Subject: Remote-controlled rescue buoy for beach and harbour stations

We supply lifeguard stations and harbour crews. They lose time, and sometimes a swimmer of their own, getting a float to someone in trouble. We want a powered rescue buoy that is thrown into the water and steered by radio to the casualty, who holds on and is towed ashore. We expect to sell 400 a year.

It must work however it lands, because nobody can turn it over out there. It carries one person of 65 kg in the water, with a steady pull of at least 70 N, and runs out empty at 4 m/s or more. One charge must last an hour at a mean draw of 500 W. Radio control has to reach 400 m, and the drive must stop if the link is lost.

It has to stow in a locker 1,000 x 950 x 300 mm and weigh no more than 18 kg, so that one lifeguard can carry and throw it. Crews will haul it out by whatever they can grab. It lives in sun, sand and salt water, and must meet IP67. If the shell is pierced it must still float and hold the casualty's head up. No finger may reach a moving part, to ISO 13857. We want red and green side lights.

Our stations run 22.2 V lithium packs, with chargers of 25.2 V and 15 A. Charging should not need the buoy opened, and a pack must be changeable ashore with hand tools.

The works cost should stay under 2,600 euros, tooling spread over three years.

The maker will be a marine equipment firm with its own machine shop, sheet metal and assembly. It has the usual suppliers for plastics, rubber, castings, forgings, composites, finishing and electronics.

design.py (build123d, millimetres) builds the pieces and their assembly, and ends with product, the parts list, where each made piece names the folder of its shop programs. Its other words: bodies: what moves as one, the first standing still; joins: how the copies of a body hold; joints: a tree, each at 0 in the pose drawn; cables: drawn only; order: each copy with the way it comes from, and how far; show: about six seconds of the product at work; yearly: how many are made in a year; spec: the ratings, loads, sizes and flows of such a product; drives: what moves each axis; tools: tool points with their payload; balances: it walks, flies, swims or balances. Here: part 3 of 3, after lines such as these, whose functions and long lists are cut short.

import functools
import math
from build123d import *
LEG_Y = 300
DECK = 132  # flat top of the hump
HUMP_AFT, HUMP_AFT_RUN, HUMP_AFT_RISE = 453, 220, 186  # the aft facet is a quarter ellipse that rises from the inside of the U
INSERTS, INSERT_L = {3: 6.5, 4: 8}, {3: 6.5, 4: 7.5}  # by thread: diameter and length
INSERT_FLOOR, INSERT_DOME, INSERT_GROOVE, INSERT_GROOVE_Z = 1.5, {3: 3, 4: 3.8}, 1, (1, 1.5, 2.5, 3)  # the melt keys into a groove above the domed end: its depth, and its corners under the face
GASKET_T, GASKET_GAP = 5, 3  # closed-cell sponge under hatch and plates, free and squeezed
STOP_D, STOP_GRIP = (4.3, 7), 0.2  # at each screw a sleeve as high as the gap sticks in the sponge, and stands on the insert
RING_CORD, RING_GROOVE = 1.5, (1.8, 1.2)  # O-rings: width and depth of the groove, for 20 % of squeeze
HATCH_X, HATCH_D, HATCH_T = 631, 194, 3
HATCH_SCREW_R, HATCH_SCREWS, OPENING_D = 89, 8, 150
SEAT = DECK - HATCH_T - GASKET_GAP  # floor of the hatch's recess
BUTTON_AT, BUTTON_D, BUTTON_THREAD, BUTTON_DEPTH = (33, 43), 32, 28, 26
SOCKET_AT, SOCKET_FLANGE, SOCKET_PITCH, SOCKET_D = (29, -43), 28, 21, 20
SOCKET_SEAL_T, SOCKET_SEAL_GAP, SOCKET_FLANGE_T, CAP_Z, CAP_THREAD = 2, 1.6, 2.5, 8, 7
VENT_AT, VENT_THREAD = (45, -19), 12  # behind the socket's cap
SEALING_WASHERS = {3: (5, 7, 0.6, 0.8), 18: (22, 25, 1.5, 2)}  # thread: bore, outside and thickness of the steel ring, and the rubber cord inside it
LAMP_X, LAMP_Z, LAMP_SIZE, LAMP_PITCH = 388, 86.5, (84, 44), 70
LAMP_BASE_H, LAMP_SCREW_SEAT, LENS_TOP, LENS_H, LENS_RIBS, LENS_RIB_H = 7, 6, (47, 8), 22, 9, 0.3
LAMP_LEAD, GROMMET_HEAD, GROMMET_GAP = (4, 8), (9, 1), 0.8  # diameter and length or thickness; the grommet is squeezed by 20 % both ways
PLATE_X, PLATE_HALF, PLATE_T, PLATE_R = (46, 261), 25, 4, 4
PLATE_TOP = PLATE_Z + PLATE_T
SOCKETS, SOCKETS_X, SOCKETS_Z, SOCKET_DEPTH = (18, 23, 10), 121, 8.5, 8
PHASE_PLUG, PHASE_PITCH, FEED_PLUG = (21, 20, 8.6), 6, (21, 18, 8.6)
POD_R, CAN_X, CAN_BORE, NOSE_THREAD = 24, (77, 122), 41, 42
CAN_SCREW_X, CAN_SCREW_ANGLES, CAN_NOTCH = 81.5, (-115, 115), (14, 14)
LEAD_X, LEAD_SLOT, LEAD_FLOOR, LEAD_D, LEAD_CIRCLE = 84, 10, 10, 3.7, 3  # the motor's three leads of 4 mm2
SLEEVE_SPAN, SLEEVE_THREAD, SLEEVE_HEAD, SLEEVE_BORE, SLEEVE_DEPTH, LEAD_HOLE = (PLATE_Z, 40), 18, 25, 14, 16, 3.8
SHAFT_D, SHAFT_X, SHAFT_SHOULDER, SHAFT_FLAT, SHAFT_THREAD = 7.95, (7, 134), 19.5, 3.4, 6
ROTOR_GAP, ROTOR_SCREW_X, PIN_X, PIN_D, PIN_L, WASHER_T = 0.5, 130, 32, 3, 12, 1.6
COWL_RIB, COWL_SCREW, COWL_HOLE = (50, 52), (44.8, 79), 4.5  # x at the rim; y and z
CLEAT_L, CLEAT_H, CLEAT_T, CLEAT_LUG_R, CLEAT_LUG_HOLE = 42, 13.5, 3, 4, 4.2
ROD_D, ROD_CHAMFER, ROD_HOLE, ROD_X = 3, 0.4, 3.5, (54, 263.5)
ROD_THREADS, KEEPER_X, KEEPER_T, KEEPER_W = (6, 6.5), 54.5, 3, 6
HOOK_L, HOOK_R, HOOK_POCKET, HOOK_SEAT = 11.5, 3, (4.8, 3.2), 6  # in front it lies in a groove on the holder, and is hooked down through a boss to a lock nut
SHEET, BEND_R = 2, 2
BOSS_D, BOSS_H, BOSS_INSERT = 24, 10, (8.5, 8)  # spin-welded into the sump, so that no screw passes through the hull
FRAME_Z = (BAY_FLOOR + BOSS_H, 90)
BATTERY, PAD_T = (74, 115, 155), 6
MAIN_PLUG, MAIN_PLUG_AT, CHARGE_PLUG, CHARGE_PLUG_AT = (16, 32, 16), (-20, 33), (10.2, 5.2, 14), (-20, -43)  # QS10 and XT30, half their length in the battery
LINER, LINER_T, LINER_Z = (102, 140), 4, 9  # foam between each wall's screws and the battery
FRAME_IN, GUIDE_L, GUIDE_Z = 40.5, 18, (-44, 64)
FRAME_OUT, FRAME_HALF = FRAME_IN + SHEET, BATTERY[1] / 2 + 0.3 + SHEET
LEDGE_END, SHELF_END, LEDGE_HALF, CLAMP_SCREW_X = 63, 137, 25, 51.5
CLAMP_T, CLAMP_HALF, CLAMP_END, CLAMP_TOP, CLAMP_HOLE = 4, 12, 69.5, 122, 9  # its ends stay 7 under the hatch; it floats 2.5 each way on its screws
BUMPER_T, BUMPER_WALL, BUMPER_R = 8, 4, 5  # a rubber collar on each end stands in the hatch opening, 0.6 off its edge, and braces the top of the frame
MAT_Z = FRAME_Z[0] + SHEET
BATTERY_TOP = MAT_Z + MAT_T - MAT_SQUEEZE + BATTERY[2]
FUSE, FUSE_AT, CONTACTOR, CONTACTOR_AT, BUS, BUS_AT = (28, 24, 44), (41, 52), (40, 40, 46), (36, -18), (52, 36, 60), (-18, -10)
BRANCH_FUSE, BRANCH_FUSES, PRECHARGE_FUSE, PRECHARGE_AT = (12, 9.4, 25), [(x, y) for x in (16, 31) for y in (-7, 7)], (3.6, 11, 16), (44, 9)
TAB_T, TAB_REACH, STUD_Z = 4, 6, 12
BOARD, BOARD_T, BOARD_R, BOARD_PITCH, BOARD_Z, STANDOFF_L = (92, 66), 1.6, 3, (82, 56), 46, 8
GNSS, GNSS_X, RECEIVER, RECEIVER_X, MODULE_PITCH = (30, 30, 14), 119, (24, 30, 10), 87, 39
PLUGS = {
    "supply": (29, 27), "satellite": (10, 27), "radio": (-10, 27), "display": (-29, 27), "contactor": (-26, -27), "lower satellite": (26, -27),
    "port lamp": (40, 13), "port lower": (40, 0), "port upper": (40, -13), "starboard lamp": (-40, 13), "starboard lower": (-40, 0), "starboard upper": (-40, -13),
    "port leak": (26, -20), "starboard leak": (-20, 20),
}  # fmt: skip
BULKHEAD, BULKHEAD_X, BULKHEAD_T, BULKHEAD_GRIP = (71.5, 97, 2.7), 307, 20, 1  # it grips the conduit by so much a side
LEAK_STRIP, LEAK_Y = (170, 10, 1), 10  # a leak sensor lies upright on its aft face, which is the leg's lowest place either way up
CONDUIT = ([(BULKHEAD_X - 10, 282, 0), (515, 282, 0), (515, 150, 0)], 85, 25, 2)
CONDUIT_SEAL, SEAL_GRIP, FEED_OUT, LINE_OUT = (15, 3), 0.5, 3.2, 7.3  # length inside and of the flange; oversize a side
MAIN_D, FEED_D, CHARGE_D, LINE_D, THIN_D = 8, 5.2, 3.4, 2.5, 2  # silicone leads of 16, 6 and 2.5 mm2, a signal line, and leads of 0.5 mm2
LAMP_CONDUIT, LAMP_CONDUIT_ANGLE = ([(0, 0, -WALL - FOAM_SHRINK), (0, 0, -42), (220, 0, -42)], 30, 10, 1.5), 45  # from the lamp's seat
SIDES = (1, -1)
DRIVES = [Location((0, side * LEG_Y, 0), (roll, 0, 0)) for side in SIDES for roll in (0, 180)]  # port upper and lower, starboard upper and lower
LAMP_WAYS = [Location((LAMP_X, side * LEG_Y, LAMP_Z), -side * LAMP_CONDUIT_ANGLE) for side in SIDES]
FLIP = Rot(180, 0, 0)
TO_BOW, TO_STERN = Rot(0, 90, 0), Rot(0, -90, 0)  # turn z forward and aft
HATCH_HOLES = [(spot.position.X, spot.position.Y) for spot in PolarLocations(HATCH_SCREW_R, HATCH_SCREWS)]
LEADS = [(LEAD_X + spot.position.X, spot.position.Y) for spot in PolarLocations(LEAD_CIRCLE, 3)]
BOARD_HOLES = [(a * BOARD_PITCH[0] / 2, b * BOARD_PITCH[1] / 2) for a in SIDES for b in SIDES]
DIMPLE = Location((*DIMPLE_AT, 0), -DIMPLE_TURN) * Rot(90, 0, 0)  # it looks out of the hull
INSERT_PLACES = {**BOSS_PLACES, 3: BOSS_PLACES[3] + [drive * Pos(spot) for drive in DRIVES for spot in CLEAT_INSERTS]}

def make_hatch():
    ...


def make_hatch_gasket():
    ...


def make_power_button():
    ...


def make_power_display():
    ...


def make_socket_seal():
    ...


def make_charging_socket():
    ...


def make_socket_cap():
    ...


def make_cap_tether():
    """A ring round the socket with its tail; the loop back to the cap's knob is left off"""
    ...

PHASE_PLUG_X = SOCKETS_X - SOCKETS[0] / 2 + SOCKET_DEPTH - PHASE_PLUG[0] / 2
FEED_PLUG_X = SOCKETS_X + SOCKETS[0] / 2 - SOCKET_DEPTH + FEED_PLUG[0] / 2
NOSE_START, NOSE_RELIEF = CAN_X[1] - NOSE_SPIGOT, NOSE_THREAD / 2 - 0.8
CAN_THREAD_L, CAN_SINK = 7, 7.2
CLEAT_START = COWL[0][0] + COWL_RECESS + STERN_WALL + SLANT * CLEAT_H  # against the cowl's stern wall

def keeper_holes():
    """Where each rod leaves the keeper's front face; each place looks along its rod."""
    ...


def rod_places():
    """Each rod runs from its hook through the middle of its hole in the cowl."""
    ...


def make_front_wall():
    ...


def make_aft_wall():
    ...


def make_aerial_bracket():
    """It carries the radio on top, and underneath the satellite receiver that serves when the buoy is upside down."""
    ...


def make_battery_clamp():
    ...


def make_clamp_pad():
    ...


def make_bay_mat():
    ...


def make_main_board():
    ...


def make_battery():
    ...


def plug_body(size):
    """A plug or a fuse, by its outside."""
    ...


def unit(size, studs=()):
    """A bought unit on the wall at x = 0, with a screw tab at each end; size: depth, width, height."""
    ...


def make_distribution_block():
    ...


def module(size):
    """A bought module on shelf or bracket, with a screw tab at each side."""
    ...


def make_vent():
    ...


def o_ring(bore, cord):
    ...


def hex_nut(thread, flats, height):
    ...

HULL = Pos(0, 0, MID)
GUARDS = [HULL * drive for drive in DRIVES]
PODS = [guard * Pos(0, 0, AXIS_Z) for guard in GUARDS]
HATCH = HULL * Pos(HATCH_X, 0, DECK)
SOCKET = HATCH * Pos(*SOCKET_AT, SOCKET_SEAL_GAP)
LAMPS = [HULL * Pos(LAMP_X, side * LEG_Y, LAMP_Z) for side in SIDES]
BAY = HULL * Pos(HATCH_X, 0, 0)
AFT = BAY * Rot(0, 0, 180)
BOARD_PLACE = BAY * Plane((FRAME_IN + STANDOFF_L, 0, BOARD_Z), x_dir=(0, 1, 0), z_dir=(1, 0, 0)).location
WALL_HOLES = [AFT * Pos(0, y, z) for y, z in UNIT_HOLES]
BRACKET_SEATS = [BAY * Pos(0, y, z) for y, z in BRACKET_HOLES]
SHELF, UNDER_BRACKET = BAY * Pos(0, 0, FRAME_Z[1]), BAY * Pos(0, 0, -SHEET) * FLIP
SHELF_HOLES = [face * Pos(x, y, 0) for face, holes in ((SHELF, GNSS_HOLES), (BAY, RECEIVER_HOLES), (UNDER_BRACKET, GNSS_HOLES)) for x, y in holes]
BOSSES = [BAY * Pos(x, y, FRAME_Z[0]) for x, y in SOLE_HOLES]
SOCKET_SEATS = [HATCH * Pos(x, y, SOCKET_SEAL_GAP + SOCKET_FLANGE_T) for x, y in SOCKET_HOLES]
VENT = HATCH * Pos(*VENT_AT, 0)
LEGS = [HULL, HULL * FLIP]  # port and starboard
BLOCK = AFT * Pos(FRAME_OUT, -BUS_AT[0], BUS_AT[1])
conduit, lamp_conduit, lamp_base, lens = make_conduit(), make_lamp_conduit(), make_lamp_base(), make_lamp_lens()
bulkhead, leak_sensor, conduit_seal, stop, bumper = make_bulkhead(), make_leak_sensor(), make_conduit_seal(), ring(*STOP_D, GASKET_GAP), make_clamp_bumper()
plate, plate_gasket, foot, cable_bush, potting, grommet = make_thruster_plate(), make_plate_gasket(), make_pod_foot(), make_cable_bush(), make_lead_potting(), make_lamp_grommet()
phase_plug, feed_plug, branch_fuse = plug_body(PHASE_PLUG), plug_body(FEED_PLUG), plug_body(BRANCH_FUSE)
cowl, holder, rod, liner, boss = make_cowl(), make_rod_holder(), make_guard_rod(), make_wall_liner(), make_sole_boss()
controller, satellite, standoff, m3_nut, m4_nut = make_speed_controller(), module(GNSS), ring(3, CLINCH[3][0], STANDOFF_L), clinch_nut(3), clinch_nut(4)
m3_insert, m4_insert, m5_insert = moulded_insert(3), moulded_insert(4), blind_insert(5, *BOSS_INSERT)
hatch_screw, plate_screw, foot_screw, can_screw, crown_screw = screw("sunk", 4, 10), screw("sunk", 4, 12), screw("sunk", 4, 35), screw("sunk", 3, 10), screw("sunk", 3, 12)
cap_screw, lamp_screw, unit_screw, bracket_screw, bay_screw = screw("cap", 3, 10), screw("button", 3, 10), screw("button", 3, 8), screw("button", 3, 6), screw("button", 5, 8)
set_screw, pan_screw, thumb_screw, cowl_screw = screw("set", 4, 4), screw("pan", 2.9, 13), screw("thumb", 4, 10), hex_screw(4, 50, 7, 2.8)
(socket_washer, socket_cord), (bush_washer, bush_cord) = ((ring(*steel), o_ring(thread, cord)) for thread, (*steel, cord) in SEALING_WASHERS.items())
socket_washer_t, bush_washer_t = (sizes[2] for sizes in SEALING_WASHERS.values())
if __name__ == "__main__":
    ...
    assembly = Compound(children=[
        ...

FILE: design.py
        *[lamp * Pos(0, 0, (GROMMET_GAP - GROMMET_HEAD[1]) / 2) * grommet for lamp in LAMPS],  # Lamp grommet
        LAMPS[0] * lamp_base,  # Port lamp base-1
        LAMPS[0] * Pos(0, 0, LAMP_BASE_H) * lens,  # Port lamp lens-1
        LAMPS[1] * lamp_base,  # Starboard lamp base-1
        LAMPS[1] * Pos(0, 0, LAMP_BASE_H) * lens,  # Starboard lamp lens-1
        *[lamp * Pos(end * LAMP_PITCH / 2, 0, LAMP_SCREW_SEAT) * lamp_screw for lamp in LAMPS for end in SIDES],  # Lamp screw
        *[place * boss for place in BOSSES],  # Sole boss
        *[place * m5_insert for place in BOSSES],  # Sole insert
        BAY * make_front_wall(),  # Front wall-1
        AFT * make_aft_wall(),  # Aft wall-1
        *[place * Pos(0, 0, SHEET) * bay_screw for place in BOSSES],  # Bay screw
        BAY * Pos(0, 0, MAT_Z) * make_bay_mat(),  # Bay mat-1
        *[wall * Pos(CLAMP_SCREW_X, 0, FRAME_Z[1] - SHEET) * FLIP * m4_nut for wall in (BAY, AFT)],  # Ledge nut
        *[hole * Pos(FRAME_IN, 0, 0) * TO_STERN * m3_nut for hole in WALL_HOLES + BRACKET_SEATS],  # Wall nut
        *[hole * Pos(FRAME_OUT + TAB_T, 0, 0) * TO_BOW * unit_screw for hole in WALL_HOLES],  # Wall screw
        *[hole * Pos(0, 0, -SHEET) * FLIP * m3_nut for hole in SHELF_HOLES],  # Shelf nut
        *[hole * Pos(0, 0, TAB_T) * unit_screw for hole in SHELF_HOLES],  # Shelf screw
        BLOCK * make_distribution_block(),  # Distribution block-1
        *[BLOCK * Pos(x, y, BUS[2] / 2) * branch_fuse for x, y in BRANCH_FUSES],  # Branch fuse
        BLOCK * Pos(*PRECHARGE_AT, BUS[2] / 2) * plug_body(PRECHARGE_FUSE),  # Pre-charge fuse-1
        AFT * Pos(FRAME_OUT, -CONTACTOR_AT[0], CONTACTOR_AT[1]) * unit(CONTACTOR, studs=(-STUD_Z, STUD_Z)),  # Contactor-1
        AFT * Pos(FRAME_OUT, -FUSE_AT[0], FUSE_AT[1]) * unit(FUSE, studs=(-STUD_Z, STUD_Z)),  # Main fuse-1
        *[BOARD_PLACE * Pos(x, y, -STANDOFF_L) * standoff for x, y in BOARD_HOLES],  # Standoff
        BOARD_PLACE * make_main_board(),  # Main board-1
        *[BOARD_PLACE * Pos(x, y, BOARD_T) * unit_screw for x, y in BOARD_HOLES],  # Board screw
        BAY * make_aerial_bracket(),  # Aerial bracket-1
        *[seat * Pos(FRAME_OUT + SHEET, 0, 0) * TO_BOW * bracket_screw for seat in BRACKET_SEATS],  # Bracket screw
        BAY * Pos(RECEIVER_X, 0, 0) * module(RECEIVER),  # Radio receiver-1
        *[face * Pos(GNSS_X, 0, 0) * satellite for face in (SHELF, UNDER_BRACKET)],  # Satellite receiver
        *[wall * Plane((FRAME_IN, 0, LINER_Z), x_dir=(0, 1, 0), z_dir=(-1, 0, 0)).location * liner for wall in (BAY, AFT)],  # Wall liner
        BAY * Pos(0, 0, BATTERY_TOP - BATTERY[2]) * make_battery(),  # Battery-1
        BAY * Pos(*MAIN_PLUG_AT, BATTERY_TOP) * plug_body(MAIN_PLUG),  # Battery plug-1
        BAY * Pos(*CHARGE_PLUG_AT, BATTERY_TOP) * plug_body(CHARGE_PLUG),  # Charge plug-1
        BAY * Pos(0, 0, FRAME_Z[1] - PAD_T) * make_clamp_pad(),  # Clamp pad-1
        BAY * Pos(0, 0, FRAME_Z[1]) * make_battery_clamp(),  # Battery clamp-1
        *[wall * Pos(0, 0, SEAT - BUMPER_T) * bumper for wall in (BAY, AFT)],  # Clamp bumper
        *[BAY * Pos(side * CLAMP_SCREW_X, 0, FRAME_Z[1] + CLAMP_T) * thumb_screw for side in SIDES],  # Thumb screw
        HULL * Pos(HATCH_X, 0, SEAT + (GASKET_GAP - GASKET_T) / 2) * make_hatch_gasket(),  # Hatch gasket-1
        HATCH * Pos(0, 0, -HATCH_T) * make_hatch(),  # Hatch-1
        *[HULL * Pos(HATCH_X + x, y, SEAT) * stop for x, y in HATCH_HOLES],  # Hatch stop
        *[HATCH * Pos(x, y, 0) * hatch_screw for x, y in HATCH_HOLES],  # Hatch screw
        HATCH * Pos(*BUTTON_AT, 0) * make_power_button(),  # Power button-1
        HATCH * Pos(*BUTTON_AT, RING_GROOVE[1] / 2) * o_ring(BUTTON_THREAD, RING_CORD),  # Button O-ring-1
        HATCH * Pos(*BUTTON_AT, -HATCH_T) * FLIP * hex_nut(BUTTON_THREAD, 32, 3),  # Button nut-1
        HATCH * make_power_display(),  # Battery display-1
        VENT * make_vent(),  # Vent-1
        VENT * Pos(0, 0, RING_GROOVE[1] / 2) * o_ring(VENT_THREAD, RING_CORD),  # Vent O-ring-1
        VENT * Pos(0, 0, -HATCH_T) * FLIP * hex_nut(VENT_THREAD, 15, 2.8),  # Vent locknut-1
        SOCKET * Pos(0, 0, -(SOCKET_SEAL_GAP + SOCKET_SEAL_T) / 2) * make_socket_seal(),  # Socket seal-1
        SOCKET * make_charging_socket(),  # Charging socket-1
        SOCKET * Pos(0, 0, CAP_Z - 2) * Rot(0, 0, -4) * make_cap_tether(),  # Cap tether-1
        SOCKET * Pos(0, 0, CAP_Z) * make_socket_cap(),  # Socket cap-1
        *[seat * socket_washer for seat in SOCKET_SEATS],  # Socket washer
        *[seat * Pos(0, 0, socket_washer_t / 2) * socket_cord for seat in SOCKET_SEATS],  # Socket washer seal
        *[seat * Pos(0, 0, socket_washer_t) * unit_screw for seat in SOCKET_SEATS],  # Socket screw
    ])  # fmt: skip


# ================================================================ Product
ORANGE, BLACK, ANODISED = "#f4502a plastic", "#24262b plastic", "#1d1e22 anodised"


def made(folder, material, finish, **more):
    return {"folder": folder, "material": material, "finish": finish, **more}


def bought(name, material, finish, grams, **more):
    return {"bought": name, "material": material, "finish": finish, "grams": grams, **more}


def a4(name, finish="stainless steel"):
    return {"bought": name, "material": "stainless steel 316", "finish": finish}


def epdm(name):
    return {"bought": name, "material": "rubber EPDM", "finish": "black rubber"}


def thread(male, d, pitch, start, end):
    return [{"male": male, "d": d, "pitch": pitch, "from": list(start), "to": list(end)}]


def copies(name, count, group=0):
    """The names of one group of so many copies: one drive's, or one wall's."""
    return [f"{name}-{group * count + k + 1}" for k in range(count)]


def point(place, *at):
    return [round(v, 2) for v in (place * Pos(*at)).position]


def way(place, *direction):
    return [round(v, 4) for v in (place * Pos(*direction)).position - place.position]


MOTOR = "brushless outrunner motor 3026, 22.2 V 750 W, 370 rpm per volt, magnets N38SH, potted for running flooded, sensorless, with three polyurethane-covered leads of 4 mm2"
BUTTON = "latching push button 28 mm with nut, 36 V 5 A, IP67"
SOCKET_WASHER, BUSH_WASHER = (f"sealing washer M{size}, {outside} x {thick}, stainless ring with an EPDM cord bonded inside" for size, (_, outside, thick, _) in SEALING_WASHERS.items())
CHARGER = "flanged charging socket 20 mm, 2 poles, 25.2 V 15 A, IP67, with cap"
RED, GREEN = (f"potted LED position lamp, {colour}, 24 V 2 W, IP68, with two fixing slots" for colour in ("red", "green"))
FOAM = "two-part polyurethane pour resin, which expands to a rigid closed-cell fill of 35 kg/m3"
BOSS = "spin-weld boss 24 x 10 of polyethylene, with a moulded-in blind insert M5"
BEARING = "full-ceramic ball bearing 688, 8 x 16 x 5, open, with rings and balls of zirconia and a PTFE cage, for running in sea water"
STOP = f"spacer sleeve {STOP_D[0]} x {STOP_D[1]} x {GASKET_GAP}"
CLEAT_THREADS = [thread(False, 4, 0.7, *((x, side * COWL_SCREW[0], COWL_SCREW[1]) for x in (CLEAT_START, CLEAT_START + CLEAT_T))) for side in SIDES]
ROD_START = ROD_X[0] - ROD_X[1]
ROD_ENDS = thread(True, ROD_D, 0.5, (ROD_START, 0, 0), (ROD_START + ROD_THREADS[0], 0, 0)) + thread(True, ROD_D, 0.5, (0, 0, -HOOK_L), (0, 0, ROD_THREADS[1] - HOOK_L))
KEEPER_THREADS = [one for place in keeper_holes() for one in thread(False, ROD_D, 0.5, point(place, 0, 0, 0), point(place, 0, 0, -KEEPER_T))]
PIECES = {
    "Hull": made("hull", "HDPE", ORANGE),  # UV-stabilised, flame-retardant rotomoulding grade
    "Hatch": made("hatch", "aluminium 5052-H32", "aluminium"),
    "Bulkhead": made("bulkhead", "foam", "black rubber"),  # closed-cell EPDM sponge
    "Hatch gasket": made("hatch_gasket", "foam", "black rubber"),  # closed-cell EPDM sponge
    "Thruster plate": made("thruster_plate", "aluminium 5052-H32", ANODISED, threads=thread(False, SLEEVE_THREAD, 1, (LEAD_X, 0, PLATE_T), (LEAD_X, 0, 0))),
    "Plate gasket": made("plate_gasket", "foam", "black rubber"),  # closed-cell EPDM sponge
    "Cable bush": made("cable_bush", "aluminium 6061-T6", ANODISED, threads=thread(True, SLEEVE_THREAD, 1, (SLEEVE_SPAN[0], 0, 0), (PLATE_TOP, 0, 0))),
    "Pod foot": made("pod_foot", "PBT-GF30", BLACK),
    "Stator base": made("stator_base", "aluminium 6061-T6", ANODISED),
    "Motor can": made("motor_can", "aluminium 6061-T6", ANODISED, threads=thread(False, NOSE_THREAD, 1, (CAN_X[1], 0, 0), (CAN_X[1] - CAN_THREAD_L, 0, 0))),
    "Nose cone": made("nose_cone", "aluminium 6061-T6", ANODISED, threads=thread(True, NOSE_THREAD, 1, (NOSE_START, 0, 0), (CAN_X[1] - 2, 0, 0))),
    "Shaft": made("shaft", "stainless steel 316", "stainless steel", threads=thread(True, SHAFT_THREAD, 1, (SHAFT_X[0], 0, 0), (SHAFT_SHOULDER - 2, 0, 0))),
    "Propeller hub": made("propeller_hub", "stainless steel 316", "stainless steel"),
    "Port propeller": made("port_propeller", "PBT-GF30", BLACK),
    "Starboard propeller": made("starboard_propeller", "PBT-GF30", BLACK),
    "Duct": made("duct", "PBT-GF30", BLACK),
    "Outlet guard": made("outlet_guard", "PBT-GF30", BLACK),
    "Cowl": made("cowl", "ASA", "#33353c plastic"),
    "Rod holder": made("rod_holder", "ASA", "#33353c plastic"),
    "Guard rod": made("guard_rod", "stainless steel 316", "polished stainless steel", threads=ROD_ENDS),  # hard-drawn wire
    "Rod keeper": made("rod_keeper", "stainless steel 316", "stainless steel", threads=KEEPER_THREADS),
    "Left cleat": made("left_cleat", "stainless steel 316", "stainless steel", threads=CLEAT_THREADS[0]),
    "Right cleat": made("right_cleat", "stainless steel 316", "stainless steel", threads=CLEAT_THREADS[1]),
    "Front wall": made("front_wall", "aluminium 5052-H32", "aluminium"),
    "Aft wall": made("aft_wall", "aluminium 5052-H32", "aluminium"),
    "Aerial bracket": made("aerial_bracket", "aluminium 5052-H32", "aluminium"),
    "Battery clamp": made("battery_clamp", "aluminium 5052-H32", "aluminium"),
    "Clamp bumper": made("clamp_bumper", "rubber EPDM", "black rubber"),
    "Clamp pad": made("clamp_pad", "foam", "dark grey foam"),
    "Wall liner": made("wall_liner", "foam", "dark grey foam"),
    "Bay mat": made("bay_mat", "rubber EPDM", "black rubber"),
    "Main board": made("main_board", "FR4", "green"),
    "Port foam": bought(FOAM, "resin", "#efe3b4 plastic", 385),
    "Starboard foam": bought(FOAM + ", to starboard", "resin", "#efe3b4 plastic", 385),

    "Hull plug": bought("recessed spin-weld plug for a hole of 30, of polyethylene", "HDPE", ORANGE, 5),
    "Conduit": bought("pliable cable conduit 25 x 2, smooth and watertight, to 120 C", "PA6", "grey plastic", 50),
    "Conduit seal": bought("multi-cable sealing plug for a bore of 21, for leads of 4 x 5.2, 2 x 2.5 and 1 x 2", "rubber EPDM", "black rubber", 6),
    "Leak sensor": bought("self-adhesive leak sensor tape 170 x 10, two electrodes on polyester film, 3.3 V", "PET", "#c8a040 plastic", 2, flexible=True),
    "Lamp conduit": bought("pliable cable conduit 10 x 1.5", "PA6", "grey plastic", 11),
    "Lead potting": bought("two-part marine polyurethane potting resin, free-flowing", "resin", "#1a1a1c plastic", 2.2),
    "Stator": bought(MOTOR, "electrical steel M270-35A", "copper", 120),
    "Rotor": bought(MOTOR, "stainless steel 430", "steel", 90, threads=thread(False, 4, 0.7, (ROTOR_SCREW_X, 0, 8), (ROTOR_SCREW_X, 0, 3.5))),
    "Bush": bought("flanged plain bush 8 x 10 x 10, flange 15, plastic, water-lubricated", "acetal (POM)", "#d8d2b8 plastic", 0.6),
    "Bearing inner ring": bought(BEARING, "zirconia ceramic", "white plastic", 1.1),
    "Bearing outer ring": bought(BEARING, "zirconia ceramic", "white plastic", 1.9),
    **{
        f"Insert M{size}": bought(
            f"blind moulded-in insert M{size} for rotomoulding, {INSERTS[size]} x {INSERT_L[size]}, grooved and knurled", "stainless steel 316", "stainless steel", grams,
            threads=thread(False, size, pitch, (0, 0, 0), (0, 0, INSERT_FLOOR - INSERT_L[size])),
        )
        for size, pitch, grams in ((4, 0.7, 1.8), (3, 0.5, 1))
    },
    "Plate stop": bought(STOP, "stainless steel 316", "stainless steel", 0.6),
    "Hatch stop": bought(STOP, "stainless steel 316", "stainless steel", 0.6),
    "Sole boss": bought(BOSS, "HDPE", "white plastic", 3.8),
    "Sole insert": bought(BOSS, "stainless steel 316", "stainless steel", 2.5, threads=thread(False, 5, 0.8, (0, 0, 0), (0, 0, 1 - BOSS_INSERT[1]))),
    "Port lamp base": bought(RED, "PC", "#5a1014 plastic", 25),
    "Port lamp lens": bought(RED, "PC", "#d81828 plastic", 30),
    "Starboard lamp base": bought(GREEN, "PC", "#0c2a1a plastic", 25),
    "Starboard lamp lens": bought(GREEN, "PC", "#08b868 plastic", 30),
    "Lamp grommet": bought("sleeve grommet for a hole of 6 and a cable of 4", "rubber EPDM", "black rubber", 0.2),
    "Vent": bought("membrane vent plug M12 x 1.5, IP68", "PA6", BLACK, 3, threads=thread(True, VENT_THREAD, 1.5, (0, 0, 0), (0, 0, -8))),
    "Vent locknut": bought("locknut M12 x 1.5", "PA6", BLACK, 1, threads=thread(False, VENT_THREAD, 1.5, (0, 0, 0), (0, 0, 2.8))),
    "Battery": bought("lithium-ion battery pack 6S5P, 22.2 V 25 Ah, 555 Wh, 150 A and 250 A for 10 s, with protection board, thermistor and charge fuse 20 A", "ABS V0", "#2456b0 plastic", 3200),
    "Battery plug": bought("keyed anti-spark plug QS10-S, 180 A", "PA6", BLACK, 35),
    "Charge plug": bought("keyed plug XT30, 30 A", "PA6", "#e8c020 plastic", 2),
    "Main fuse": bought("fuse block 32 V with two studs: main fuse MIDI 150 A and control fuse 5 A", "PA6-GF30 V0", BLACK, 60),
    "Contactor": bought("DC contactor 200 A, coil 24 V 3 W", "PA6-GF30 V0", BLACK, 190),
    "Distribution block": bought("fused distribution block, 2 poles, 200 A in, with ways for four cartridge fuses and one mini blade fuse", "PA6-GF30 V0", "#b02020 plastic", 150),
    "Branch fuse": bought("cartridge fuse JCASE 50 A, 32 V", "PA6", "#c02020 plastic", 4),
    "Pre-charge fuse": bought("mini blade fuse 2 A, 32 V", "PA6", "grey plastic", 0.6),
    "Speed controller": bought(
        "potted brushless speed controller on a metal base, reversing, 22.2 V 60 A, with a current limit of its own, telemetry of current, speed and temperature, and two keyed sockets",
        "aluminium 6061-T6", "#30507a paint", 35,
    ),
    "Phase plug": bought("keyed plug MR60, 3 poles, 30 A and 60 A at peak", "PA6", "#e8c020 plastic", 5),
    "Feed plug": bought("keyed plug with latch, 2 poles of 60 A and 3 signal pins", "PA6", "#e8c020 plastic", 6),
    "Radio receiver": bought("radio receiver 900 MHz, 5 V, serial output, with wire aerial on a lead", "ABS", BLACK, 15),
    "Satellite receiver": bought("satellite receiver with compass, 5 V", "ABS", "white plastic", 22),
    "Power button": bought(BUTTON, "stainless steel 316", "#dcdcde paint", 40, threads=thread(True, BUTTON_THREAD, 1, (0, 0, 0), (0, 0, -16))),
    "Button nut": bought(BUTTON, "stainless steel 316", "stainless steel", 6, threads=thread(False, BUTTON_THREAD, 1, (0, 0, 0), (0, 0, 3))),
    "Battery display": bought("sealed battery gauge display, 8 to 30 V 10 mA", "PC", "#22282e plastic", 18),
    "Charging socket": bought(CHARGER, "stainless steel 316", "stainless steel", 35, threads=thread(True, SOCKET_D, 1, (0, 0, CAP_Z + CAP_THREAD), (0, 0, CAP_Z))),
    "Socket seal": bought(CHARGER, "rubber EPDM", "black rubber", 1),
    "Socket cap": bought(CHARGER, "PA6", "#1a1a1c plastic", 4, threads=thread(False, SOCKET_D, 1, (0, 0, 0), (0, 0, CAP_THREAD))),
    "Cap tether": bought(CHARGER, "rubber EPDM", "black rubber", 0.5),
    "Bush washer": bought(BUSH_WASHER, "stainless steel 316", "stainless steel", 1.3),
    "Bush washer seal": bought(BUSH_WASHER, "rubber EPDM", "black rubber", 0.2),
    "Socket washer": bought(SOCKET_WASHER, "stainless steel 316", "stainless steel", 0.1),
    "Socket washer seal": bought(SOCKET_WASHER, "rubber EPDM", "black rubber", 0.01),
    "Vent O-ring": epdm("ORING 12x1.5"),
    "Button O-ring": epdm("ORING 28x1.5"),
    "Thumb screw": bought("knurled thumb screw DIN 653 M4 x 10", "stainless steel 316", "stainless steel", 6, threads=thread(True, 4, 0.7, (0, 0, 0), (0, 0, -10))),
    "Drive pin": bought("slotted spring pin ISO 8752 3 x 12, heavy duty, stainless", "stainless spring steel 301", "stainless steel", 0.4, flexible=True),
    "Shaft clip": a4("DIN6799 6"),
    "Propeller washer": a4("ISO7089 M6"),
    "Propeller nut": a4("ISO10511 M6"),
    "Rod nut": a4("ISO10511 M3"),
    # Screws in metal threads have a nylon locking patch; the set screws and the nose cone are set with thread lock
    "Plate screw": a4("ISO10642 M4x12"),
    "Hatch screw": a4("ISO10642 M4x10"),
    "Foot screw": a4("ISO10642 M4x35"),
    "Can screw": a4("ISO10642 M3x10", "blackened steel"),
    "Crown screw": a4("ISO10642 M3x12"),
    "Flank screw": a4("ISO4762 M3x10"),
    "Duct screw": a4("ISO4762 M3x10"),
    "Set screw": a4("ISO4026 M4x4"),
    "Cowl screw": a4("ISO4017 M4x50"),
    "Cleat screw": a4("ISO7380 M3x6"),
    "Outlet screw": a4("TAPPING 2.9x13"),
    "Lamp screw": a4("ISO7380 M3x10"),
    "Bay screw": a4("ISO7380 M5x8"),
    "Bracket screw": a4("ISO7380 M3x6"),
    "Wall screw": a4("ISO7380 M3x8"),
    "Shelf screw": a4("ISO7380 M3x8"),
    "Board screw": a4("ISO7380 M3x8"),
    "Socket screw": a4("ISO7380 M3x8"),
    "Ledge nut": a4("CLINCH M4"),
    "Wall nut": a4("CLINCH M3"),
    "Shelf nut": a4("CLINCH M3"),
    "Standoff": a4("STANDOFF M3x8"),
}
NAMES = ("port upper", "port lower", "starboard upper", "starboard lower")
PROPELLERS = copies("Port propeller", 2) + copies("Starboard propeller", 2)
WALL_NUTS = copies("Wall nut", len(WALL_HOLES + BRACKET_SEATS))
AFT_NUTS, FRONT_NUTS = WALL_NUTS[: len(WALL_HOLES)], WALL_NUTS[len(WALL_HOLES) :]
BLOCK_FUSES = [*copies("Branch fuse", 4), "Pre-charge fuse-1"]
INSERT_NAMES = [name for size, places in INSERT_PLACES.items() for name in copies(f"Insert M{size}", len(places))]


def put(names, direction=None, travel=None, **more):
    return {"put": [names] if isinstance(names, str) else names, **({"from": list(direction), "travel": travel} if direction else {}), **more}


ABOVE, BELOW, BOW, STERN = (0, 0, 1), (0, 0, -1), (1, 0, 0), (-1, 0, 0)


def drive_steps(k):
    """The whole thruster is built and tried on its plate; it is plugged to its feed, and screwed into the trough. The cleats and the guard follow."""
    up, down, pod = way(PODS[k], 0, 0, 1), way(PODS[k], 0, 0, -1), PODS[k]

    def own(name, count=1):
        return copies(name, count, k)

    can_screws = [put(name, way(pod * Rot(angle, 0, 0), 0, 0, 1), 20) for name, angle in zip(own("Can screw", 2), CAN_SCREW_ANGLES)]
    rods, nuts = ([put(name, way(GUARDS[k] * place, *along), travel) for name, place in zip(own(piece, 8), rod_places())] for piece, along, travel in (("Guard rod", BOW, 15), ("Rod nut", BELOW, 20)))
    (aft_clip, front_clip), bearing = own("Shaft clip", 2), own("Bearing inner ring") + own("Bearing outer ring")
    return [
        {"group": f"shaft {k + 1}", "steps": [put(own("Shaft")), put(front_clip, up, 15), put(bearing, STERN, 50), put(aft_clip, up, 15), put(own("Drive pin"), up, 30)]},
        {"group": f"plate {k + 1}", "steps": [put(own("Thruster plate")), put(own("Bush washer") + own("Bush washer seal"), up, 10), put(own("Cable bush"), up, 20)]},
        {"group": f"controller {k + 1}", "steps": [put(own("Speed controller")), put(own("Phase plug"), STERN, 25)]},
        {"group": f"propeller {k + 1}", "steps": [put(own("Propeller hub")), put(PROPELLERS[k], STERN, 20)]},
        {"group": f"gasket {k + 1}", "steps": [put(own("Plate gasket")), put(own("Plate stop", 5), up, 10)]},
        {"group": f"pod {k + 1}", "steps": [
            put(own("Stator base")), put(own("Stator"), BOW, 50), put(own("Bush"), BOW, 20), put(f"@shaft {k + 1}", STERN, 100), put(own("Rotor"), BOW, 60), put(own("Set screw"), up, 20),
            put(own("Motor can"), BOW, 70), *can_screws, put(own("Nose cone"), BOW, 40),
            put(own("Pod foot"), down, 40), put(f"@plate {k + 1}", down, 25), put(own("Foot screw", 2), down, 50), put(own("Lead potting"), in_place="poured"), put(f"@controller {k + 1}", down, 20),
            put(own("Duct"), STERN, 70), put(own("Duct screw", 4), STERN, 70), put(f"@propeller {k + 1}", STERN, 50),
            put(own("Propeller washer"), STERN, 30), put(own("Propeller nut"), STERN, 30), put(own("Outlet guard"), STERN, 30), put(own("Outlet screw", 4), STERN, 30), put(own("Feed plug"), BOW, 20),
        ]},
        {"group": f"guard {k + 1}", "steps": [put(own("Cowl")), put(own("Rod keeper"), down, 50), *rods, put(own("Rod holder"), down, 25), *nuts]},
        put(f"@gasket {k + 1}", up, 100), put(f"@pod {k + 1}", up, 110), put(own("Plate screw", 5), up, 100),
        put(own("Left cleat") + own("Right cleat"), up, 40), put(own("Cleat screw", 4), up, 40),
        put(f"@guard {k + 1}", up, 70), put(own("Crown screw"), up, 30), put(own("Flank screw", 2), up, 40), put(own("Cowl screw", 2), STERN, 60),
    ]  # fmt: skip


ORDER = [
    put(INSERT_NAMES), put("Hull-1", BELOW, 300),  # the inserts stand in the mould, and the hull is moulded round them
    put("Hull plug-1", way(DIMPLE, 0, 0, 1), 30),
    put(copies("Sole boss", 4) + copies("Sole insert", 4), ABOVE, 230),
    put(copies("Conduit", 2) + copies("Lamp conduit", 2), in_place="threaded"),
    put(copies("Bulkhead", 2), in_place="threaded"),  # each is folded, fed through the hatch along its conduit, and opened in the leg
    put(copies("Leak sensor", 2), in_place="threaded"),  # it goes in on its bulkhead
    put(["Port foam-1", "Starboard foam-1"], in_place="poured"),
    *(put(name, way(leg, 0, -1, 0), 20) for name, leg in zip(copies("Conduit seal", 2), LEGS)),
    *(step for k in range(len(DRIVES)) for step in drive_steps(k)),
    put(copies("Lamp grommet", 2), ABOVE, 30),
    put(["Port lamp base-1", "Port lamp lens-1"], ABOVE, 40), put(["Starboard lamp base-1", "Starboard lamp lens-1"], ABOVE, 40), put(copies("Lamp screw", 4), ABOVE, 40),
    {"group": "bracket", "steps": [
        put("Aerial bracket-1"), put(copies("Shelf nut", 2, 1), BELOW, 10), put(copies("Shelf nut", 2, 2), ABOVE, 10),
        put("Radio receiver-1", ABOVE, 30), put(copies("Shelf screw", 2, 1), ABOVE, 30),
    ]},
    {"group": "front wall", "steps": [
        put("Front wall-1"), put(["Ledge nut-1", *copies("Shelf nut", 2)], BELOW, 10), put(FRONT_NUTS + copies("Standoff", 4), STERN, 30),
        put("Main board-1", BOW, 110), put(copies("Board screw", 4), BOW, 110), put("@bracket", BOW, 110), put(copies("Bracket screw", 2), BOW, 110),
        put("Satellite receiver-2", BELOW, 30), put(copies("Shelf screw", 2, 2), BELOW, 30), put("Satellite receiver-1", ABOVE, 30), put(copies("Shelf screw", 2), ABOVE, 30), put("Wall liner-1", STERN, 30),
    ]},
    {"group": "aft wall", "steps": [
        put("Aft wall-1"), put("Ledge nut-2", BELOW, 10), put(AFT_NUTS, BOW, 30),
        put(["Main fuse-1", "Contactor-1", "Distribution block-1"], STERN, 60), put(copies("Wall screw", len(WALL_HOLES)), STERN, 60), put("Wall liner-2", BOW, 30),
        put(BLOCK_FUSES, ABOVE, 20),
    ]},
    put("@front wall", path=[[0, 0, 6], [-68, 0, 0], [0, 0, 220]]), put("@aft wall", path=[[0, 0, 6], [40, 0, 0], [0, 0, 220]]),
    put(copies("Bay screw", 4), ABOVE, 230), put("Bay mat-1", ABOVE, 230),
    put("Battery-1", ABOVE, 220), put(["Battery plug-1", "Charge plug-1"], ABOVE, 80),
    {"group": "clamp", "steps": [put("Battery clamp-1"), put("Clamp pad-1", BELOW, 20), put(copies("Clamp bumper", 2), ABOVE, 20)]},
    put("@clamp", ABOVE, 70), put(copies("Thumb screw", 2), ABOVE, 60),
    {"group": "button", "steps": [put("Power button-1"), put("Button O-ring-1", BELOW, 30)]},
    {"group": "vent", "steps": [put("Vent-1"), put("Vent O-ring-1", BELOW, 20)]},
    {"group": "hatch", "steps": [
        put("Hatch-1"), put("@button", ABOVE, 40), put("Button nut-1", BELOW, 40), put("@vent", ABOVE, 30), put("Vent locknut-1", BELOW, 30), put("Battery display-1", ABOVE, 30),
        put(["Socket seal-1", "Charging socket-1"], ABOVE, 30), put(copies("Socket washer", 4) + copies("Socket washer seal", 4), ABOVE, 30),
        put(copies("Socket screw", 4), ABOVE, 30), put("Cap tether-1", ABOVE, 20), put("Socket cap-1", ABOVE, 20),
    ]},
    {"group": "hatch gasket", "steps": [put("Hatch gasket-1"), put(copies("Hatch stop", HATCH_SCREWS), ABOVE, 10)]},
    put("@hatch gasket", ABOVE, 20), put("@hatch", ABOVE, 50), put(copies("Hatch screw", HATCH_SCREWS), ABOVE, 20),
]  # fmt: skip

JOINS = [
    *([name, "Hull-1", "weld"] for name in ["Hull plug-1", *copies("Sole boss", 4)]),
    *([name, "Front wall-1", "press"] for name in ["Ledge nut-1", *FRONT_NUTS, *copies("Shelf nut", 2), *copies("Standoff", 4)]),
    *([name, "Aerial bracket-1", "press"] for name in copies("Shelf nut", 6)[2:]),
    *([name, "Aft wall-1", "press"] for name in ["Ledge nut-2", *AFT_NUTS]),
    *([f"Bush-{k}", f"Stator base-{k}", "press"] for k in range(1, 5)),
    *([f"Stator-{k}", f"Stator base-{k}", "glue"] for k in range(1, 5)),
    *([f"Lead potting-{k}", f"{name}-{k}", "glue"] for k in range(1, 5) for name in ("Cable bush", "Stator")),
    *([f"Speed controller-{k}", f"Thruster plate-{k}", "glue"] for k in range(1, 5)),  # heat-conducting epoxy
    *([f"Drive pin-{k}", f"Shaft-{k}", "press"] for k in range(1, 5)),
    *([name, f"Propeller hub-{k + 1}", "overmould"] for k, name in enumerate(PROPELLERS)),
    *([f"{name}-{k + 1}", foam, "glue"] for k, foam in enumerate(("Port foam-1", "Starboard foam-1")) for name in ("Conduit", "Lamp conduit", "Bulkhead")),  # the resin bonds to them as it cures
    *([f"Leak sensor-{k}", f"Bulkhead-{k}", "glue"] for k in (1, 2)),
    *([f"Conduit seal-{k}", f"Conduit-{k}", "press"] for k in (1, 2)),
    *([name, "Battery clamp-1", "glue"] for name in copies("Clamp bumper", 2)),
    ["Wall liner-1", "Front wall-1", "glue"], ["Wall liner-2", "Aft wall-1", "glue"],
    ["Clamp pad-1", "Battery clamp-1", "glue"], ["Battery display-1", "Hatch-1", "glue"],  # the display is bedded in marine sealant all round
    # Plugs and fuses are pushed in by hand and held by their sprung contacts
    ["Battery plug-1", "Battery-1", "press"], ["Charge plug-1", "Battery-1", "press"],
    *([f"{name}-{k}", f"Speed controller-{k}", "press"] for k in range(1, 5) for name in ("Phase plug", "Feed plug")),
    *([name, "Distribution block-1", "press"] for name in BLOCK_FUSES),
]  # fmt: skip

RED_LEAD, BLACK_LEAD, GREY_LEAD = "red rubber", "black rubber", "grey rubber"
AFT_X, BOARD_X = HATCH_X - FRAME_OUT, HATCH_X + FRAME_IN + STANDOFF_L + BOARD_T
LOOM_X, LOOM_Y, LOOP_Z = BOARD_X + 17, 68, 118
SLACK_Y = 84  # the hatch's leads hang in loops beside the frame, so that it can be laid on the deck
# Between the troughs each feed lies in a wave, by its corners from the leg's middle outward. That gives 150 of slack: the thruster lifts out, and is unplugged above its window
WAVE, WAVE_R = [(186, 0), (186, 57), (225, 57), (225, -57), (264, -57), (264, CONDUIT[0][0][1] - LEG_Y)], 19
TIGHT = 3.05  # the least radius of a bend, in diameters


def cable(d, finish, *corners):
    """A cable on straight runs between corners in the hull's coordinates; a fourth number is the radius of that bend, else it is 3.5 d."""
    spots = [Vector(corner[:3]) for corner in corners]
    runs = [(b - a).normalized() for a, b in zip(spots, spots[1:])]
    through = [(spots[0], runs[0])]
    for corner, spot, before, after in zip(corners[1:], spots[1:], runs, runs[1:]):
        reach = (*corner, 3.5 * d)[3] * math.tan(math.radians(before.get_angle(after)) / 2)
        through += [(spot - before * reach, before), (spot + after * reach, after)]
    through.append((spots[-1], runs[-1]))
    return {"d": d, "finish": finish, "through": [["hull", point(HULL, *spot), way(HULL, *run)] for spot, run in through]}


def plug(name, pin=0.0):
    """The last run of a cable into its plug on the board."""
    y, z = PLUGS[name]
    return [(x, y + pin, BOARD_Z + z) for x in (LOOM_X, BOARD_X)]


def through_conduit(side, out, z):
    """The corner of the conduit and the run out of its seal, so far outward from its axis."""
    (_, (x, y, _), (_, end, _)), radius, *_ = CONDUIT
    return [(x + out, side * (y + out), z, radius + out), (x + out, side * (end - 20), z)]


def from_feed_plug(side, face, out, z):
    """A lead from the feed plug through the wave and the conduit; it keeps its place in the bundle, which drops from the plug to the parting plane."""
    spots, drop = [Vector(FEED_PLUG_X + FEED_PLUG[0] / 2, 0), *map(Vector, WAVE), Vector(CONDUIT[0][0][0], WAVE[-1][1])], SOCKETS_Z - 1 - FEED_OUT
    lefts = [(b - a).normalized().rotate(Axis.Z, 90) for a, b in zip(spots, spots[1:])]
    corners = [(spots[0].X, side * (LEG_Y + out), face * (z + drop))]
    for k, (spot, before, after) in enumerate(zip(spots[1:], lefts, lefts[1:])):
        at = spot + (before + after) * out
        corners.append((at.X, side * (LEG_Y + at.Y), face * (z + drop * (k == 0)), WAVE_R - out * before.cross(after).Z))
    return corners + through_conduit(side, out, face * z)


def drive_cables(k):
    """The phases from the cable bush to their plug under the plate, the controller's two leads, and its signal line."""
    side, face, into_plug = SIDES[k // 2], SIDES[k % 2], plug(NAMES[k])
    leg, level, poles = side * LEG_Y, face * SOCKETS_Z, (0, PHASE_PITCH, -PHASE_PITCH)
    cables = [cable(LEAD_D, BLACK_LEAD, (x, leg + y, face * SLEEVE_SPAN[0]), (x, leg + y, level, TIGHT * LEAD_D), (PHASE_PLUG_X - PHASE_PLUG[0] / 2, leg + pole, level)) for (x, y), pole in zip(LEADS, poles)]
    for colour, out in ((RED_LEAD, FEED_OUT), (BLACK_LEAD, -FEED_OUT)):
        run, y, z = from_feed_plug(side, face, out, FEED_OUT), BUS_AT[0] + side * (8 + out), face * FEED_OUT
        cables.append(cable(FEED_D, colour, *run, (run[-1][0], y, z, TIGHT * FEED_D), (AFT_X - BUS[0], y, z)))
    to_board = [(AFT_X - 50, side * (LOOM_Y + 30), face * (LINE_OUT + 2)), (AFT_X - 20, side * LOOM_Y, face * LINE_OUT), (LOOM_X, side * LOOM_Y, into_plug[0][2]), *into_plug]
    return [*cables, cable(LINE_D, GREY_LEAD, *from_feed_plug(side, face, 0, LINE_OUT), *to_board)]


def leak_cable(k):
    side, x, into_plug = SIDES[k], CONDUIT[0][0][0] - 10, plug(("port leak", "starboard leak")[k])
    to_conduit = [(BULKHEAD_X - LEAK_STRIP[2], side * (LEG_Y + LEAK_Y), 0), (x, side * (LEG_Y + LEAK_Y), 0), (x, side * (CONDUIT[0][0][1] + LINE_OUT), 0)]
    to_board = [(AFT_X - 20, side * (LOOM_Y + 9), 0), (LOOM_X, side * (LOOM_Y + 9), into_plug[0][2]), *into_plug]
    return cable(THIN_D, GREY_LEAD, *to_conduit, *through_conduit(side, LINE_OUT, 0), *to_board)


def lamp_cable(k):
    (_, down, end), radius, *_ = LAMP_CONDUIT
    start, corner, mouth = (tuple((LAMP_WAYS[k] * Pos(spot)).position) for spot in ((0, 0, -LAMP_LEAD[1]), down, Vector(end) + (40, 0, 0)))
    into_plug = plug(("port lamp", "starboard lamp")[k])
    return cable(LAMP_LEAD[0], BLACK_LEAD, start, (*corner, radius), mouth, (LOOM_X, SIDES[k] * (LOOM_Y + 6), into_plug[0][2]), *into_plug)


def supply_cables():
    """Plus and minus run side by side from the battery to the distribution block."""
    x, plus, minus, top, bend = HATCH_X + MAIN_PLUG_AT[0], FUSE_AT[0], 2 * MAIN_PLUG_AT[1] - FUSE_AT[0], BATTERY_TOP + MAIN_PLUG[2] / 2, TIGHT * MAIN_D - 0.3
    fuse_x, switch_x, fuse_z, (switch_y, switch_z), bus_y = AFT_X - FUSE[0] - 6, AFT_X - CONTACTOR[0] - 6, FUSE_AT[1], CONTACTOR_AT, BUS_AT[0] + BUS[1] / 2
    (button_x, button_y), button, under, tap_x = (HATCH_X + BUTTON_AT[0], BUTTON_AT[1]), DECK - BUTTON_DEPTH, FRAME_Z[1] + 7, AFT_X - FUSE[0] / 2
    to_button = [(tap_x, SLACK_Y, fuse_z), (tap_x, SLACK_Y, -40), (button_x, SLACK_Y, -40), (button_x, SLACK_Y, under)]
    from_button = [(button_x + 16, button_y - 4, under), (button_x + 16, SLACK_Y - 2, under), (button_x + 16, SLACK_Y - 2, -10), (LOOM_X, SLACK_Y - 2, -10), (LOOM_X, SLACK_Y - 2, under)]
    row, block_x, block_top = BOARD_Z + PLUGS["supply"][1], AFT_X - PRECHARGE_AT[0], BUS_AT[1] + BUS[2] / 2
    over_the_top = [[(x, y, top), (x, y, LOOP_Z, bend), (fuse_x, y, LOOP_Z, bend)] for y in (plus, minus)]
    to_switch = [[(fuse_x, start, fuse_z - 26, bend), (switch_x, end, switch_z + 29, bend)] for start, end in ((plus, switch_y), (minus, minus))]
    sense_y, into_plug = BUS_AT[0] - PRECHARGE_AT[1] + 10, plug("contactor", 2.5)
    round_the_frame = [(block_x, sense_y, block_top + 22), (block_x, -LOOM_Y - 4, block_top + 22), (LOOM_X + 4, -LOOM_Y - 4, into_plug[0][2] + 4), (LOOM_X + 4, into_plug[0][1], into_plug[0][2])]
    return [
        cable(MAIN_D, RED_LEAD, *over_the_top[0], (fuse_x, plus, fuse_z + STUD_Z + 3)),
        cable(MAIN_D, RED_LEAD, (fuse_x, plus, fuse_z - STUD_Z - 3), *to_switch[0], (switch_x, switch_y, switch_z + STUD_Z + 3)),
        cable(MAIN_D, RED_LEAD, (switch_x, switch_y - 3, switch_z - STUD_Z), (switch_x, bus_y, switch_z - STUD_Z)),
        cable(MAIN_D, BLACK_LEAD, *over_the_top[1], *to_switch[1], (switch_x, minus, switch_z - 3.5, bend), (switch_x, bus_y, switch_z - 3.5)),
        cable(THIN_D, RED_LEAD, (tap_x, FUSE_AT[0] + FUSE[1] / 2, fuse_z), *to_button, (button_x, button_y + 4, under), (button_x, button_y + 4, button)),
        cable(THIN_D, RED_LEAD, (button_x, button_y - 4, button), (button_x, button_y - 4, under), *from_button, (LOOM_X, PLUGS["supply"][0] - 2.5, under), *plug("supply", -2.5)),
        cable(THIN_D, BLACK_LEAD, (block_x - 4, bus_y - 8, block_top), (block_x - 4, bus_y - 8, row + 10), (block_x - 4, LOOM_Y, row + 10), (LOOM_X, LOOM_Y, row), *plug("supply", 2.5)),
        cable(THIN_D, RED_LEAD, (block_x, sense_y, block_top), *round_the_frame, into_plug[1]),
    ]


def charge_cable(colour, out):
    (socket_x, socket_y), (plug_x, plug_y) = (HATCH_X + SOCKET_AT[0] + out, SOCKET_AT[1]), (HATCH_X + CHARGE_PLUG_AT[0] - out, CHARGE_PLUG_AT[1])
    y, under, over, bottom = -SLACK_Y - 6, FRAME_Z[1] + 10, FRAME_Z[1] + 20, 10 - out
    loop = [(socket_x, socket_y, under), (socket_x, y, under), (socket_x, y, bottom), (plug_x, y, bottom), (plug_x, y, over), (plug_x, plug_y, over)]
    return cable(CHARGE_D, colour, (socket_x, socket_y, DECK + SOCKET_SEAL_GAP - 16), *loop, (plug_x, plug_y, BATTERY_TOP + CHARGE_PLUG[2] / 2))


def signal_cables():
    radio_x, satellite_x, shelf, edge = HATCH_X + RECEIVER_X - 8, HATCH_X + GNSS_X - 10, FRAME_Z[1] + 6, LEDGE_HALF + 11
    top_row, bottom_row, over, back, coil_x = BOARD_Z + PLUGS["radio"][1], BOARD_Z + PLUGS["contactor"][1], shelf + 8, LOOM_X - 20, AFT_X - CONTACTOR[0] / 2
    display_loop = [(HATCH_X, 4 - SLACK_Y, over), (HATCH_X, 4 - SLACK_Y, 0), (back, 4 - SLACK_Y, 0), (back, 4 - SLACK_Y, over), (back, PLUGS["display"][0], over)]
    under_bracket = [(coil_x, LOOM_Y + 4, CONTACTOR_AT[1]), (LOOM_X, LOOM_Y + 4, -35), (LOOM_X, -LOOM_Y + 18, -35), (LOOM_X, -LOOM_Y + 18, bottom_row)]
    return [
        cable(2.5, GREY_LEAD, (radio_x, -RECEIVER[1] / 2, 6), (radio_x, -edge, 6), (radio_x, -edge, top_row), *plug("radio")),
        cable(3, GREY_LEAD, (satellite_x, GNSS[1] / 2, shelf), (satellite_x, edge, shelf), (satellite_x, edge, top_row), *plug("satellite")),
        cable(2.5, GREY_LEAD, (satellite_x, GNSS[1] / 2, -SHEET - 6), (satellite_x, edge, -SHEET - 6), (satellite_x, edge, bottom_row), *plug("lower satellite")),
        cable(2.5, GREY_LEAD, (HATCH_X, 0, DECK - 13), (HATCH_X, 0, over), *display_loop, (LOOM_X, PLUGS["display"][0], over), *plug("display")),
        cable(3, GREY_LEAD, (coil_x, CONTACTOR_AT[0] + CONTACTOR[1] / 2, CONTACTOR_AT[1]), *under_bracket, *plug("contactor", -1.25)),
    ]


# Rails and their users
#   22.2 V, 108 A rated and 172 A for 2 s: battery (150 A, 250 A for 10 s), keyed plug (180 A), main fuse 150 A, contactor (200 A) and distribution block, on leads of 16 mm2;
#   from it, through a fuse of 50 A each, two leads of 6 mm2 to the feed plug of each of the four controllers (60 A), and from its phase plug three of 4 mm2 to its stator (27 A rated, 43 A at peak).
#   Each controller measures its own current, and holds its motor to 27 A, with 43 A for 2 s. It reads the motor's back-EMF: there are no encoders and no brakes.
#   Its feed plug also carries one three-core line to the board: throttle, telemetry (current, speed, temperature) and ground.
#   From the telemetry the board stops a propeller that runs light (in air) or is fouled, and throttles a hot controller; without telemetry the drives run on, within their own limits.
#   A stopped drive is tried for a moment at low speed each second while the throttle is open, and runs once it finds water.
#   22.2 V, 5 A: control fuse, power button, plug "supply"; from the board: contactor coil (0.13 A), two lamps (0.09 A each) and the battery display.
#   22.2 V, 2 A: the distribution block's pre-charge fuse, and one lead of 0.5 mm2 to plug "contactor". Through it and 9 ohms the board charges the controllers' capacitors (2.8 A, falling in 20 ms).
#   With 40 mA a controller the bus settles at 91 % of a low pack; the board closes the contactor once the bus is over 80 % and has stopped rising, and gives up after 0.2 s.
#   5 V, 0.6 A, converter on the board: radio receiver and two satellite receivers, one for each way up, each on a serial line; the compass is read from the upper one.
#   3.3 V, 0.15 A: controller, motion sensor, trip memory, and a leak sensor in each leg; a wet one flashes the lamps and is reported by radio.
#   The power button drops the board and with it the contactor, which cuts all four drives; so does the board when the radio link is lost.
#   25.2 V, 15 A: charging socket, two leads of 2.5 mm2 and charge plug to the battery's charge fuse and protection board, which keeps the socket dead unless a charger feeds it.
# The leads to the two walls are 300 longer than drawn, tied in loops, so that the walls lift out for service; ties, lugs, the board's plugs and the boots over the studs are not drawn
CABLES = [*(one for k in range(len(DRIVES)) for one in drive_cables(k)), *(lead(k) for lead in (lamp_cable, leak_cable) for k in (0, 1)), *supply_cables(), charge_cable(RED_LEAD, 2.5), charge_cable(BLACK_LEAD, -2.5), *signal_cables()]

TURNS, TURNING = 1080, ("Shaft", "Rotor", "Set screw", "Bearing inner ring", "Drive pin", "Propeller hub", "Propeller washer", "Propeller nut")
product = {
    "name": "Remote-control water rescue buoy",
    "yearly": 400,
    "pieces": PIECES,
    "bodies": {"hull": [], **{f"{name} propeller": [PROPELLERS[k], *(f"{piece}-{k + 1}" for piece in TURNING), *copies("Shaft clip", 2, k)] for k, name in enumerate(NAMES)}},
    "joins": JOINS,
    "joints": [{"name": f"{name} thruster", "type": "hinge", "on": "hull", "moves": f"{name} propeller", "at": point(pod, LEAD_X, 0, 0), "axis": [1, 0, 0]} for name, pod in zip(NAMES, PODS)],
    "drives": [{"joint": f"{name} thruster", "by": [f"Stator-{k + 1}", f"Rotor-{k + 1}"], "rated": 0.7, "peak": 1.1, "speed": 41000} for k, name in enumerate(NAMES)],
    "tools": [{"on": "Hull-1", "at": point(HULL, HUMP_AFT, 0, 0), "payload_kg": 65}],  # a person in the water, holding on inside the U
    "balances": True,  # it floats
    "cables": CABLES,
    "order": ORDER,
    "show": [
        {"light": True, "seconds": 0.5},
        {"move": {"port lower thruster": TURNS, "starboard lower thruster": -TURNS}, "seconds": 1.5, "steady": True},
        {"move": {f"{name} thruster": 2 * TURNS * (1 if k < 2 else -1) for k, name in enumerate(NAMES)}, "seconds": 2.5, "steady": True},
        {"move": {f"{name} thruster": TURNS * (3 if k < 2 else -1) for k, name in enumerate(NAMES)}, "seconds": 1.5, "steady": True},
    ],
    "spec": {"size": [900, 850, 260], "grams": 15000, "volts": 22.2, "watts": 500, "run_hours": 1, "ip": 67, "rpm": 6800, "use": "outdoor, wet, salt water"},
}
